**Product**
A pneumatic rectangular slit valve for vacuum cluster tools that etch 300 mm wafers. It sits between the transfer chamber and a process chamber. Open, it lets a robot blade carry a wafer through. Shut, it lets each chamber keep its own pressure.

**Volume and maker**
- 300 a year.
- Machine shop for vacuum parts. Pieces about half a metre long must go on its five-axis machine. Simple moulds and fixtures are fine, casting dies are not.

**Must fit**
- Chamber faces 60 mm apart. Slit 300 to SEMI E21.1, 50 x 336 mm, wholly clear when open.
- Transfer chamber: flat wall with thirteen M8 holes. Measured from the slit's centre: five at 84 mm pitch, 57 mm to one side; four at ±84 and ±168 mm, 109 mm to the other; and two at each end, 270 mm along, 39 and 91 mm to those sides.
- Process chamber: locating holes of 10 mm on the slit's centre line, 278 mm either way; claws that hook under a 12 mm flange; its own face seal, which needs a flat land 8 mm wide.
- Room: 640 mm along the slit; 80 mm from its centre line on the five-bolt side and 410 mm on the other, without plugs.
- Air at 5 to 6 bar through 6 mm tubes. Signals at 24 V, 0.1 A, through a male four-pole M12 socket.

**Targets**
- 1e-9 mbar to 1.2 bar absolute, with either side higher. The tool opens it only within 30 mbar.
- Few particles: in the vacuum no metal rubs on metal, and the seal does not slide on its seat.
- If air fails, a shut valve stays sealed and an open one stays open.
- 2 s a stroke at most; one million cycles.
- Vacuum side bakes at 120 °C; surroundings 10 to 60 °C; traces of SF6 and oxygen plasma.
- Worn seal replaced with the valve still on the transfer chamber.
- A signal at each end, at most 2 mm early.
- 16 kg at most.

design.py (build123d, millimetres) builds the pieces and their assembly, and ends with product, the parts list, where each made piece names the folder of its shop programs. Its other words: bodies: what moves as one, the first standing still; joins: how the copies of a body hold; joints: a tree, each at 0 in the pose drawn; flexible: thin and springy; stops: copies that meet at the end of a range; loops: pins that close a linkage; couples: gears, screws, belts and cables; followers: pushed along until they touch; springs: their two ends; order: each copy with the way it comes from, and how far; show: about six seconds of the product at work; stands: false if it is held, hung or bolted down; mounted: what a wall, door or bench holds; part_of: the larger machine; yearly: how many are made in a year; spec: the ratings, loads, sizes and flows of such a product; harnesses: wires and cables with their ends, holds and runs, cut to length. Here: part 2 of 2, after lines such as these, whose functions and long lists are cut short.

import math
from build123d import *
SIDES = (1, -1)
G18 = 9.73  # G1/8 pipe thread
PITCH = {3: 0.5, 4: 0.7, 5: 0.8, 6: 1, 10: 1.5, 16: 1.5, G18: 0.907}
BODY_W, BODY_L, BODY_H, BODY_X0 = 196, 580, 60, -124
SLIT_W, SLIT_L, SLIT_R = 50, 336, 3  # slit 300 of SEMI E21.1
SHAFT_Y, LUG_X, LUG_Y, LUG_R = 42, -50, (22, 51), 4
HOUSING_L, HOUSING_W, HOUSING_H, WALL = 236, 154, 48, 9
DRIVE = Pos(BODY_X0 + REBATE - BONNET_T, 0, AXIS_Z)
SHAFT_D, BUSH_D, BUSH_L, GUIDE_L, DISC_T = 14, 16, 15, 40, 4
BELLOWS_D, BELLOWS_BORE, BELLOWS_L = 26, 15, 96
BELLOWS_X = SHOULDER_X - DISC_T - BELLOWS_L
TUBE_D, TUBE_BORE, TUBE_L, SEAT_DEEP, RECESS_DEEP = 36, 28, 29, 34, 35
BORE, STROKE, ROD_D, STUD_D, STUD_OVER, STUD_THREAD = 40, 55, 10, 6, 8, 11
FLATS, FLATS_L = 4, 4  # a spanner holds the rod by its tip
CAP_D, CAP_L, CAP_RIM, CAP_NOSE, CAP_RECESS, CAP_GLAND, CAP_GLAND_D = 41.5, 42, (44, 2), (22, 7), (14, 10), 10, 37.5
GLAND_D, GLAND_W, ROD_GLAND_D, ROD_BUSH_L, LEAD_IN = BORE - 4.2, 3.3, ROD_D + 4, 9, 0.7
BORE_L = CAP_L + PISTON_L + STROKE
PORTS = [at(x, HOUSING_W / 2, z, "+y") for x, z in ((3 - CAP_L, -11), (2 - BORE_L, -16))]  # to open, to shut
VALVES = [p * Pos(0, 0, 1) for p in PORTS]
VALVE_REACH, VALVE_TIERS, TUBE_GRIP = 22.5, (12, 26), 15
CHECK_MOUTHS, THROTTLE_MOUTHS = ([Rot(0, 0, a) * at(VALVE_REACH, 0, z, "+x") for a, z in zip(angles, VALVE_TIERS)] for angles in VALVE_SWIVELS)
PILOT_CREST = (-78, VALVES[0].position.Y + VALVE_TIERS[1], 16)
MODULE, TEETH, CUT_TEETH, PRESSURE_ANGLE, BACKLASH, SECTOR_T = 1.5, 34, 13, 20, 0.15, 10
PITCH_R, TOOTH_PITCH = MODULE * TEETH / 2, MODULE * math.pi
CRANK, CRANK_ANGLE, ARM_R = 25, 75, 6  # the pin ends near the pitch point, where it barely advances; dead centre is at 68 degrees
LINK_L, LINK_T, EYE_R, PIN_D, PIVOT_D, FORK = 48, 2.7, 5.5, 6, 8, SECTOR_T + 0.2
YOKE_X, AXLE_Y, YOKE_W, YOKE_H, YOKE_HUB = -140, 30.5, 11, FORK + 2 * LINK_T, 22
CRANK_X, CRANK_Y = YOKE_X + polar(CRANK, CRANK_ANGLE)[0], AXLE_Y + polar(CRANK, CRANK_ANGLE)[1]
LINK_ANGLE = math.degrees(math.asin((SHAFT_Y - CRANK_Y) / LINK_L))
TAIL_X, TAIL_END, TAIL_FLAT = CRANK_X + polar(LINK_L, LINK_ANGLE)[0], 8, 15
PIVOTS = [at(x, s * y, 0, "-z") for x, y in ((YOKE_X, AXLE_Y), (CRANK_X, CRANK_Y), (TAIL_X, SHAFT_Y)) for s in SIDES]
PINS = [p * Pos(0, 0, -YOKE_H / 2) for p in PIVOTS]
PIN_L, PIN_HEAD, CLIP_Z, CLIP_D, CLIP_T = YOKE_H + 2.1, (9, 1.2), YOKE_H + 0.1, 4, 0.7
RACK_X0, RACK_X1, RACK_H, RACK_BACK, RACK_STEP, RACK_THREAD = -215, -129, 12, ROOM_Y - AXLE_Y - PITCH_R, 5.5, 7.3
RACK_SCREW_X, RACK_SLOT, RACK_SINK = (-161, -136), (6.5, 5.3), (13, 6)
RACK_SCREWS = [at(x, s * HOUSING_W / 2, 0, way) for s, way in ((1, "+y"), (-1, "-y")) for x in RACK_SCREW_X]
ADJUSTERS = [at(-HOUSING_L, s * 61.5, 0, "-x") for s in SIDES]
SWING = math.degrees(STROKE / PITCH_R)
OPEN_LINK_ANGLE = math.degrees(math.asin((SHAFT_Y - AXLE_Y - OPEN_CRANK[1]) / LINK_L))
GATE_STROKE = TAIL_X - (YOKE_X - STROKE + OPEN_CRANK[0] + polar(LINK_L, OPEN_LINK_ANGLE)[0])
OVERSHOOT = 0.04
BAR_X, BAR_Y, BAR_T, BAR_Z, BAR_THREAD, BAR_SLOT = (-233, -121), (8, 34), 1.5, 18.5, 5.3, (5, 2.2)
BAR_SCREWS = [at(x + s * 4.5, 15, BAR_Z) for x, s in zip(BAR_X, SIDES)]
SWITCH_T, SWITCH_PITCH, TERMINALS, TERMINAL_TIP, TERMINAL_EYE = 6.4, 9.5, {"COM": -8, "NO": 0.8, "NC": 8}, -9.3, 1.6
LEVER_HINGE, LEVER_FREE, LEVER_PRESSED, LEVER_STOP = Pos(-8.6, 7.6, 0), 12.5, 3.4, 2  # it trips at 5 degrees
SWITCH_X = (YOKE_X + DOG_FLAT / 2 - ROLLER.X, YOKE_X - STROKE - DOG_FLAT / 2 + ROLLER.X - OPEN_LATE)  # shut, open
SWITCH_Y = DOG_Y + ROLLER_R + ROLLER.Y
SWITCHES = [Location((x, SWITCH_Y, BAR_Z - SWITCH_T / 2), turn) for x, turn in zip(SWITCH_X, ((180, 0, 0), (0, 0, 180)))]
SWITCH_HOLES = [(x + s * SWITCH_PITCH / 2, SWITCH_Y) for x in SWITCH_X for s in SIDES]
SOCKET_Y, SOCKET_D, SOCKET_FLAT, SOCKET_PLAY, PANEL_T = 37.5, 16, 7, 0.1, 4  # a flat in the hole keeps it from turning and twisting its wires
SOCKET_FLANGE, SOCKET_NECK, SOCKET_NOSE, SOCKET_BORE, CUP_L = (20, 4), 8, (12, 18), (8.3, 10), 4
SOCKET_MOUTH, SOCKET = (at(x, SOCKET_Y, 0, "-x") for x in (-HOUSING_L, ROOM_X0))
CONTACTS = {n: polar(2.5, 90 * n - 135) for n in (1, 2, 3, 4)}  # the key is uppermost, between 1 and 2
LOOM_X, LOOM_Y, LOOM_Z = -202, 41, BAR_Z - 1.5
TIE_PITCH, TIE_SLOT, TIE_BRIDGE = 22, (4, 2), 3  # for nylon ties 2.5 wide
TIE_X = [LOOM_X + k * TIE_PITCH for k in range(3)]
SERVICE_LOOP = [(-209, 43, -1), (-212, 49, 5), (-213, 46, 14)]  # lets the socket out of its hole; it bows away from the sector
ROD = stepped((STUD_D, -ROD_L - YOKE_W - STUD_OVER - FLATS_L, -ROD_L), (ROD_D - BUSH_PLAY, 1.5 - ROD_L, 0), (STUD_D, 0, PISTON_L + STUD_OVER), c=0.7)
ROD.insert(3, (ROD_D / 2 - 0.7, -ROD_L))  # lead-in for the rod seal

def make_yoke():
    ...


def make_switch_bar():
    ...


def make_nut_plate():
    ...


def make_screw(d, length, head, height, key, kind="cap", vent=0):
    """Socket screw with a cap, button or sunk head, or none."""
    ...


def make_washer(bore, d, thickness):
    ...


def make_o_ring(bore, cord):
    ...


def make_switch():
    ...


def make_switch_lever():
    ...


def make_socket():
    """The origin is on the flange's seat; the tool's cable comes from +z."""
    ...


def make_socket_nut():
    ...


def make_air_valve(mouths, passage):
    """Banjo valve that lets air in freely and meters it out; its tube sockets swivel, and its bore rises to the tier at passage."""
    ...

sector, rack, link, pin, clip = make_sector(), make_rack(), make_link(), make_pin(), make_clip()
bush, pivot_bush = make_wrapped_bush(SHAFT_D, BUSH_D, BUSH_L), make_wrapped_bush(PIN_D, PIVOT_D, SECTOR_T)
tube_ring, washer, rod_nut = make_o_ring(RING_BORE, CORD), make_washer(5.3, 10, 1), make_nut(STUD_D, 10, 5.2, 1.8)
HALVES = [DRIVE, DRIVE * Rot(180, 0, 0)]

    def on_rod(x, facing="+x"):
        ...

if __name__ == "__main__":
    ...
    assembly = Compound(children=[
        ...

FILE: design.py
        on_rod(-BORE_L - ROD_BUSH_L - GLAND_W / 2) * make_o_ring(ROD_D, 2.5),  # Rod O-ring-1
        on_rod(-CAP_L) * rod_nut,  # Rod nut-1
        on_rod(YOKE_X - YOKE_W / 2, "-x") * rod_nut,  # Rod nut-2
        DRIVE * Pos(YOKE_X, 0, 0) * make_yoke(),  # Yoke-1
        *[h * Pos(YOKE_X, AXLE_Y, 0) * Rot(0, 0, CRANK_ANGLE) * sector for h in HALVES],  # Gear sector
        *[h * Pos(YOKE_X, AXLE_Y + PITCH_R, 0) * rack for h in HALVES],  # Rack
        *[h * Pos(CRANK_X, CRANK_Y, z) * Rot(0, 0, LINK_ANGLE) * link for h in HALVES for z in (FORK / 2, -YOKE_H / 2)],  # Link
        *[DRIVE * p * Pos(0, 0, -SECTOR_T / 2) * pivot_bush for p in PIVOTS],  # Pivot bush
        *[DRIVE * p * pin for p in PINS],  # Pin
        *[DRIVE * p * Pos(0, 0, CLIP_Z) * clip for p in PINS],  # Clip
        *[DRIVE * p * Pos(0, 0, -RACK_SINK[1]) * washer for p in RACK_SCREWS],  # Rack washer
        *[DRIVE * p * Pos(0, 0, 1 - RACK_SINK[1]) * make_screw(5, 10, 8.5, 5, 4) for p in RACK_SCREWS],  # Rack screw
        *[DRIVE * Pos(HOUSING_L + RACK_X0 - 20, 0, 0) * p * make_screw(10, 20, 10, 0, 5, "set") for p in ADJUSTERS],  # Adjuster
        DRIVE * Pos(0, 0, BAR_Z) * make_switch_bar(),  # Switch bar-1
        *[DRIVE * p * Pos(0, 0, BAR_T) * make_screw(3, 6, 5.7, 1.65, 2, "button") for p in BAR_SCREWS],  # Bar screw
        *[DRIVE * p * make_switch() for p in SWITCHES],  # Microswitch
        *[DRIVE * p * LEVER_HINGE * Rot(0, 0, a) * make_switch_lever() for p, a in zip(SWITCHES, (LEVER_PRESSED, LEVER_FREE))],  # Switch lever
        *[DRIVE * Pos(x, y, BAR_Z + BAR_T) * make_screw(2, 10, 4, 1.6, 1.3, "button") for x, y in SWITCH_HOLES],  # Switch screw
        *[DRIVE * Pos(x, SWITCH_Y, BAR_Z - SWITCH_T) * make_nut_plate() for x in SWITCH_X],  # Nut plate
        DRIVE * SOCKET * make_socket(),  # Signal socket-1
        DRIVE * SOCKET * Pos(0, 0, PANEL_T) * make_socket_nut(),  # Socket nut-1
        *[DRIVE * p * make_washer(10, 13.5, 1) for p in PORTS],  # Sealing washer
        DRIVE * VALVES[0] * make_air_valve(CHECK_MOUTHS, VALVE_TIERS[0]),  # Air check valve-1
        DRIVE * VALVES[1] * make_air_valve(THROTTLE_MOUTHS, VALVE_TIERS[1]),  # Air throttle-1
    ])


X, Y, Z, BACK, NEAR, BELOW = [1, 0, 0], [0, 1, 0], [0, 0, 1], [-1, 0, 0], [0, -1, 0], [0, 0, -1]
ALU, STAINLESS, STEEL, BRONZE = "aluminium 6061-T6", "stainless steel 316L", "alloy steel 42CrMo4", "bronze CuSn12"
LINED = {"material": "mild steel strip with sintered bronze and PTFE lining", "finish": "tin-plated steel"}
SWITCH = "microswitch with roller lever, 20 x 10, gold contacts, 24 V 0.1 A"
CONNECTOR = {"bought": "circular connector M12 A, male, 4 pins, panel, rear mount M16 with flat, solder cups, 250 V, 4 A",
             "material": "brass, nickel plated", "finish": "nickel"}


def point(x, y=0, z=0, of=Location()):
    """A point of the actuator, or of a place in it, in the valve's frame."""
    return list((DRIVE * of * Pos(x, y, z)).position)


def copies(name, *numbers):
    return [f"{name}-{n}" for n in numbers]


def every(name, count):
    return copies(name, *range(1, count + 1))


def put(names, way, travel):
    return {"put": names, "from": way, "travel": travel}


def thread(d, start, end, male=True):
    return {"male": male, "d": d, "pitch": PITCH[d], "from": [0, 0, start], "to": [0, 0, end]}


def made(name, material, finish, **more):
    return {name: {"folder": name.lower().replace(" ", "_"), "material": material, "finish": finish, **more}}


def o_ring(size):
    return {"bought": size, "material": "rubber FKM", "finish": "black rubber"}


def soldered(copy, out, pins):
    """An end whose wires are soldered to their pins; each joint gets a heat-shrink sleeve."""
    return {"on": copy, "by": "solder", "at": [sum(v) / len(pins) for v in zip(*pins.values())], "out": out, "pins": pins}


def pushed_in(copy, mouth):
    """A tube's end, on the floor of its push-in socket."""
    return {"on": copy, "by": "fitting", "at": point(0, 0, -TUBE_GRIP, mouth), "out": list(mouth.z_axis.direction)}


# Pins and colours of a double sensor, IEC 60947-5-2; pin 3 (0 V) stays free. The tool limits the supply, and its inputs are the loads
WIRE, SIGNAL_AMPS = "AWG24 PTFE", 0.1
SIGNAL_LOOM = {
    "name": "Position signal", "after": "Switch screw-4",  # soldered, tied and tested on the bench
    "ends": {"socket": soldered("Signal socket-1", X, {str(n): point(*CONTACTS[n], -SOCKET_FLANGE[1] - CUP_L, SOCKET) for n in (1, 2, 4)}),
             **{name: soldered(copy, Y, {pin: point(TERMINALS[pin], TERMINAL_TIP, 0, place) for pin in ("COM", "NO")})
                for name, copy, place in zip(("shut", "open"), every("Microswitch", 2), SWITCHES)}},
    "holds": {**{f"tie{n}": {"tie": "Switch bar-1", "at": point(x, LOOM_Y, LOOM_Z), "along": X} for n, x in enumerate(TIE_X, 1)},
              "branch": {"at": point(LOOM_X + TIE_PITCH / 2, LOOM_Y, LOOM_Z), "along": X}},
    "runs": [{"via": ["socket", 45, *[point(*p) for p in SERVICE_LOOP], "tie1"], "cover": "sleeve"},
             ["tie1", TIE_PITCH / 2, "branch", TIE_PITCH / 2, "tie2", TIE_PITCH, "tie3"],
             ["branch", 15, "open"], ["tie3", 20, "shut"]],  # with slack to set each switch in its slots
    "wires": [[net, start, end, f"{WIRE} {colour}", SIGNAL_AMPS] for net, start, end, colour in (
        ("+24V", "socket.1", "open.COM", "brown"), ("+24V", "open.COM", "shut.COM", "brown"),  # the lug's eye takes both
        ("OPEN", "socket.4", "open.NO", "black"), ("SHUT", "socket.2", "shut.NO", "white"))],
}
PILOT_MOUTHS = VALVES[1] * THROTTLE_MOUTHS[1], VALVES[0] * CHECK_MOUTHS[1]
PILOT_LINE = {
    "name": "Pilot air", "after": "Air throttle-1",  # both sockets are swung upright to take the tube, and lean back as it goes home
    "ends": {"throttle": pushed_in("Air throttle-1", PILOT_MOUTHS[0]), "check": pushed_in("Air check valve-1", PILOT_MOUTHS[1])},
    "runs": [["throttle", 85, point(0, of=PILOT_MOUTHS[0]), point(*PILOT_CREST), point(0, of=PILOT_MOUTHS[1]), "check"]],
    "cables": [{"kind": "black PU hose 6x4", "d": 6, "from": "throttle", "to": "check"}],
}

product = {
    "name": "Pneumatic rectangular slit valve",
    "yearly": 300,
    "part_of": "vacuum cluster tool",
    "stands": False,
    "mounted": ["Body-1", "Flange O-ring-1"],  # between two chambers; the seal on the window side is the chamber's
    "pieces": {
        **made("Body", ALU, "polished aluminium"),
        **made("Claw strip", ALU, "polished aluminium"),
        **made("Gate", ALU, "aluminium"),
        **made("Gate seal", "rubber FKM", "black rubber"),
        **made("Gate clamp", "stainless steel 17-4PH", "stainless steel"),
        **made("Keeper", "PEEK", "#c9bfa8 plastic"),
        **made("Shaft", STAINLESS, "stainless steel"),
        **made("Bellows", "stainless steel 17-4PH", "dark stainless steel"),
        **made("Bellows flange", STAINLESS, "stainless steel"),
        **made("Tube", STAINLESS, "stainless steel"),
        **made("Rod bush", BRONZE, "bronze"),
        **made("Bonnet", ALU, "aluminium"),
        **made("Housing", ALU, "black anodised aluminium"),
        **made("Cover", "aluminium 5052-H32", "anodised aluminium"),
        **made("Cylinder cap", ALU, "aluminium"),
        **made("Piston", ALU, "aluminium"),
        **made("Piston rod", "stainless steel 303", "stainless steel",
               threads=[thread(STUD_D, ROD[0][1], ROD[0][1] + FLATS_L + STUD_THREAD), thread(STUD_D, ROD[-1][1], ROD[-1][1] - STUD_THREAD)]),
        **made("Yoke", "aluminium 7075-T6", "aluminium"),
        **made("Gear sector", STEEL, "blackened steel"),
        **made("Rack", STEEL, "blackened steel"),
        **made("Link", STEEL, "blackened steel"),
        **made("Pin", "stainless steel 420", "stainless steel"),
        **made("Switch bar", "stainless steel 304", "stainless steel"),
        **made("Nut plate", "stainless steel 304", "stainless steel"),
        **{name: {"bought": size, "material": "stainless steel 316", "finish": "stainless steel"} for name, size in {
            "Strip screw": "ISO4762 M3x16", "Gate screw": "ISO4762 M5x16", "Rack washer": "ISO7089 M5",
            "Bonnet stud": "ROD M5x110", "Bonnet washer": "ISO7089 M5", "Bonnet nut": "ISO4032 M5", "Bonnet dowel": "ISO2338 5x24",
            "Housing screw": "ISO10642 M4x20", "Rack screw": "ISO4762 M5x10", "Locating pin": "ISO2338 10x16", "Rod nut": "ISO7040 M6",
            "Bar screw": "ISO7380 M3x6", "Switch screw": "ISO7045 M2x10", "Clip": "DIN6799 4",
            "Cover screw": "ISO10642 M3x8", "Keeper washer": "ISO7089 M4"}.items()},
        "Keeper screw": {"bought": "vented socket cap screw M4 x 16", "material": "stainless steel 316", "finish": "stainless steel",
                         "threads": [thread(4, 0, -16)]},
        "Adjuster": {"bought": "set screw M10 x 20, flat point, with locking patch", "material": "steel 45H", "finish": "blackened steel",
                     "threads": [thread(10, 0, -20)]},
        "Shaft bush": {"bought": "wrapped composite bush 14 x 16 x 15", **LINED},
        "Pivot bush": {"bought": "wrapped composite bush 6 x 8 x 10", **LINED},
        "Guide ring": {"bought": "piston guide ring 40 x 37 x 4, split", "material": "PTFE", "finish": "dark grey plastic", "flexible": True},
        "Flange O-ring": o_ring("O-ring 247.24 x 3.53, FKM"),  # AS568-273, stretched 2%
        "Bonnet O-ring": o_ring("O-ring 84 x 2, FKM"),  # stretched 2% onto its groove's inner wall
        "Tube O-ring": o_ring("ORING 30x2"),
        "Cap O-ring": o_ring("ORING 37x2.5"),
        "Piston O-ring": o_ring("ORING 35x2.5"),
        "Rod O-ring": o_ring("ORING 10x2.5"),
        "Stud O-ring": o_ring("ORING 6x1"),
        "Microswitch": {"bought": SWITCH, "material": "pbt", "finish": "black plastic", "grams": 1.6},
        "Switch lever": {"bought": SWITCH, "material": "stainless steel 301", "finish": "stainless steel", "grams": 0.25},
        "Signal socket": {**CONNECTOR, "grams": 21, "threads": [thread(SOCKET_D, 0, SOCKET_NECK)]},  # the tool's cable screws onto its M12 x 1 nose
        "Socket nut": {**CONNECTOR, "grams": 2.8, "threads": [thread(SOCKET_D, 0, 3, male=False)]},
        "Sealing washer": {"bought": "sealing washer G1/8, 10 x 13.5 x 1", "material": "PA6", "finish": "white plastic"},
        # If the supply fails, the check valve keeps in the air that holds the gate open; only the air to shut releases it
        "Air check valve": {"bought": "flow control valve with pilot check and manual vent G1/8, meter-out, 6 mm push-in, 10 bar", "material": "brass",
                            "finish": "nickel", "grams": 40, "threads": [thread(G18, 0, -6)]},
        "Air throttle": {"bought": "one-way flow control valve G1/8, meter-out, double banjo, 6 mm push-in, 10 bar", "material": "brass",
                         "finish": "nickel", "grams": 30, "threads": [thread(G18, 0, -6)]},  # both are set for 1.5 s a stroke
    },
    "bodies": {  # the pins turn in the lined bushes
        "frame": ["Body-1"],
        "piston": ["Piston-1", "Piston O-ring-1", "Guide ring-1", "Stud O-ring-1", "Piston rod-1", *every("Rod nut", 2), "Yoke-1",
                   *every("Pin", 2), *every("Clip", 2)],
        **{f"sector {n}": [f"Gear sector-{n}", *copies("Pivot bush", n, n + 2)] for n in (1, 2)},
        **{f"links {n}": copies("Link", 2 * n - 1, 2 * n) + copies("Pin", n + 2, n + 4) + copies("Clip", n + 2, n + 4) for n in (1, 2)},
        "gate": ["Gate-1", "Gate seal-1", *every("Shaft", 2), *every("Gate clamp", 2), *every("Gate screw", 2), *copies("Pivot bush", 5, 6)],
        **{f"lever {n}": [f"Switch lever-{n}"] for n in (1, 2)},
    },
    "joins": [
        ["Gate seal-1", "Gate-1", "overmould"],
        *[[name, "Body-1", "press"] for name in every("Locating pin", 2)],
        *[[name, "Bonnet-1", "press"] for name in every("Bonnet dowel", 2)],
        *[[name, "Housing-1", "press"] for name in every("Shaft bush", 4) + ["Rod bush-1"]],
        *[[name, eye, "press"] for name, eye in zip(every("Pivot bush", 6), 2 * every("Gear sector", 2) + every("Shaft", 2))],
        *[[f"Bellows-{n}", f"Bellows flange-{n}", "weld"] for n in (1, 2)],  # by laser; the other end is welded to the shaft
    ],
    "joints": [
        {"name": "piston", "type": "slide", "on": "frame", "moves": "piston", "at": point(-BORE_L), "axis": BACK, "range": [0, STROKE]},
        {"name": "gate", "type": "slide", "on": "frame", "moves": "gate", "at": point(-RECESS_DEEP - GUIDE_L / 2, SHAFT_Y), "axis": BACK,
         "range": [-OVERSHOOT, GATE_STROKE]},
        *[{"name": f"sector {n}", "type": "hinge", "on": "piston", "moves": f"sector {n}", "at": point(YOKE_X, s * AXLE_Y), "axis": [0, 0, -s],
           "range": [0, SWING]} for n, s in enumerate(SIDES, 1)],
        *[{"name": f"links {n}", "type": "hinge", "on": f"sector {n}", "moves": f"links {n}", "at": point(CRANK_X, s * CRANK_Y), "axis": [0, 0, s],
           "range": [0, SWING + OPEN_LINK_ANGLE - LINK_ANGLE]} for n, s in enumerate(SIDES, 1)],
        *[{"name": f"lever {n}", "type": "hinge", "on": "frame", "moves": f"lever {n}", "at": point(0, of=p * LEVER_HINGE), "axis": axis,
           "range": [LEVER_STOP - a, LEVER_FREE - a]} for n, p, axis, a in zip((1, 2), SWITCHES, (BELOW, Z), (LEVER_PRESSED, LEVER_FREE))],
    ],
    "couples": [{"follows": f"sector {n}", "drive": "piston", "ratio": SWING / STROKE, "between": [f"Gear sector-{n}", f"Rack-{n}"]} for n in (1, 2)],
    "loops": [{"between": [f"links {n}", "gate"], "at": point(TAIL_X, s * SHAFT_Y), "axis": Z} for n, s in enumerate(SIDES, 1)],
    "followers": [{"joint": f"lever {n}", "between": [f"Switch lever-{n}", "Yoke-1"], "toward": 1} for n in (1, 2)],
    "stops": [{"joint": "piston", "at": 0, "between": ["Piston-1", "Cylinder cap-1"]},
              {"joint": "piston", "at": STROKE, "between": ["Piston-1", "Housing-1"]}],
    # The bellows seal the shafts. Their spring, and under vacuum 67 N of air inside them, push toward shut
    "springs": [{"copy": f"Bellows-{n}", "from": ["frame", point(BELLOWS_X, s * SHAFT_Y)], "to": ["gate", point(BELLOWS_X + BELLOWS_L, s * SHAFT_Y)]}
                for n, s in enumerate(SIDES, 1)],
    "harnesses": [SIGNAL_LOOM, PILOT_LINE],
    # PFPE grease goes on cylinder, teeth and shaft stems. Screws on the air side take thread locker; those in the vacuum go in dry
    "order": [
        {"group": "actuator", "steps": [
            {"put": ["Housing-1"]},
            put(["Rod O-ring-1"], X, 140), put(["Rod bush-1"], X, 140), put(every("Shaft bush", 2), X, 90), put(copies("Shaft bush", 3, 4), X, 60),
            {"group": "piston", "steps": [{"put": ["Piston rod-1"]}, put(["Stud O-ring-1"], X, 40), put(["Piston-1"], X, 40),
                                          put(["Rod nut-1"], X, 20), put(["Piston O-ring-1"], X, 20), put(["Guide ring-1"], BACK, 120)]},
            put(["@piston"], X, 170),
            {"put": ["Yoke-1"], "path": [[-30, 0, 0], [0, 0, 40]]}, {"put": ["Rod nut-2"], "path": [[-15, 0, 0], [0, 0, 40]]},
            {"group": "cap", "steps": [{"put": ["Cylinder cap-1"]}, put(["Cap O-ring-1"], BACK, 30)]},
            put(["@cap"], X, 40),
            *[step for n in (1, 2) for step in (
                {"group": f"feedthrough {n}", "steps": [{"put": [f"Shaft-{n}"]}, put([f"Bellows-{n}"], BACK, 180), put([f"Bellows flange-{n}"], BACK, 80),
                                                        put([f"Pivot bush-{n + 4}"], Z, 20)]},
                put([f"@feedthrough {n}"], X, 110))],
            put(copies("Tube O-ring", 1, 2), X, 140), put(every("Tube", 2), X, 140), put(copies("Tube O-ring", 3, 4), X, 110),
            {"group": "bonnet", "steps": [{"put": ["Bonnet-1"]}, put(every("Bonnet dowel", 2), X, 30)]},
            put(["@bonnet"], X, 110), put(every("Housing screw", 2), X, 110), put(["Bonnet O-ring-1"], X, 110),
            {"put": copies("Link", 2, 3), "path": [[-20, 0, 0], [0, 0, 40]]},
            *[step for n in (1, 2) for step in (
                {"group": f"sector {n}", "steps": [{"put": [f"Gear sector-{n}"]}, put(copies("Pivot bush", n, n + 2), Z, 20)]},
                {"put": [f"@sector {n}"], "path": [[-30, 0, 0], [0, 0, 40]]})],
            put(every("Rack", 2), Z, 40),
            *[put(copies(name, *pair), way, 30) for pair, way in (((1, 2), Y), ((3, 4), NEAR)) for name in ("Rack washer", "Rack screw")],
            put(every("Adjuster", 2), BACK, 30),
            put(copies("Link", 1, 4), Z, 30),
            put(every("Pin", 6), Z, 40), {"put": every("Clip", 6), "path": [[-8, 0, 0], [0, 0, -30]]},
            {"group": "switches", "steps": [
                {"put": ["Switch bar-1"]}, *[put([f"Microswitch-{n}", f"Switch lever-{n}"], BELOW, 20) for n in (1, 2)],
                put(every("Nut plate", 2), BELOW, 20), put(every("Switch screw", 4), Z, 20)]},
            put(["@switches"], Z, 30), put(every("Bar screw", 2), Z, 20),
            put(["Signal socket-1"], X, 20), put(["Socket nut-1"], BACK, 20)]},
        {"put": ["Body-1"]},
        put(every("Locating pin", 2), Z, 20), put(every("Bonnet stud", 4), BACK, 30),
        put(every("Keeper", 3), Z, 30), put(every("Keeper washer", 6), Z, 30), put(every("Keeper screw", 6), Z, 40),
        {"group": "gate", "steps": [{"put": ["Gate-1"]}, put(["Gate seal-1"], X, 70)]},  # it is vulcanised on in its mould
        {"put": ["@gate"], "path": [[-5, 0, 0], [0, 0, 50]]},
        put(["@actuator"], BACK, 200),
        *[{"put": copies(name, *pair), "path": [[-13, 0, 0], [0, 0, z]]} for pair, z in (((1, 2), 20), ((3, 4), -20)) for name in ("Bonnet washer", "Bonnet nut")],
        put(every("Gate clamp", 2), Z, 30), put(every("Gate screw", 2), Z, 40),
        put(every("Claw strip", 2), BACK, 20), put(every("Strip screw", 6), BACK, 30),
        put(["Cover-1"], Z, 20), put(every("Cover screw", 4), Z, 20),
        put(["Cover-2"], BELOW, 20), put(copies("Cover screw", 5, 6, 7, 8), BELOW, 20),
        put(every("Sealing washer", 2), Y, 10), put(["Air check valve-1", "Air throttle-1"], Y, 20), put(["Flange O-ring-1"], BELOW, 10),
    ],
    "show": [{"move": {"piston": end}, "seconds": 1.5} for end in (STROKE, 0, STROKE, 0)],
    "spec": {
        "mates": [["Body-1", "slit 300", [0, 0, 0], BELOW]],
        "wafer": 300, "mbar": 1e-9, "bar": 6, "bake_c": 120, "range_c": [10, 60], "volts": 24, "grams": 14300,
        "vacuum": ["Body-1", "Gate-1", "Gate seal-1", "Bonnet-1", "Bonnet O-ring-1", "Flange O-ring-1", *every("Tube O-ring", 4),
                   *every("Keeper", 3), *every("Keeper washer", 6), *every("Keeper screw", 6),
                   *[c for name in ("Shaft", "Bellows", "Bellows flange", "Tube", "Gate clamp", "Gate screw") for c in every(name, 2)]],
        "meets": ["N2", "SF6", "O2", "O2 plasma"],  # of the plasma, only what strays from the chamber
        # Air in the cylinder; 1.2 bar either way on the gate, which the three keepers and two shafts share. It opens against 30 mbar at most
        "loads": [{"in": "Housing-1", "bar": 6}, *[{"on": "Gate-1", "newtons": 3000, "way": way} for way in (Z, BELOW)]],
        # Rated at 5 bar. The seal's force builds up only over its squeeze, at the end of the travel
        "work": [{"drive": "piston", "by": "fluid", "out": "gate", "travel": 53.9, "newtons": 2400, "rated": 590}],
        "flows": [{"of": "nitrogen", "bar": 1.2, "in": [0, 0, 2], "out": [0, 0, BODY_H - 2], "open": {"piston": STROKE}, "shut": {"piston": 0}, "bore": SLIT_W}],
    },
}
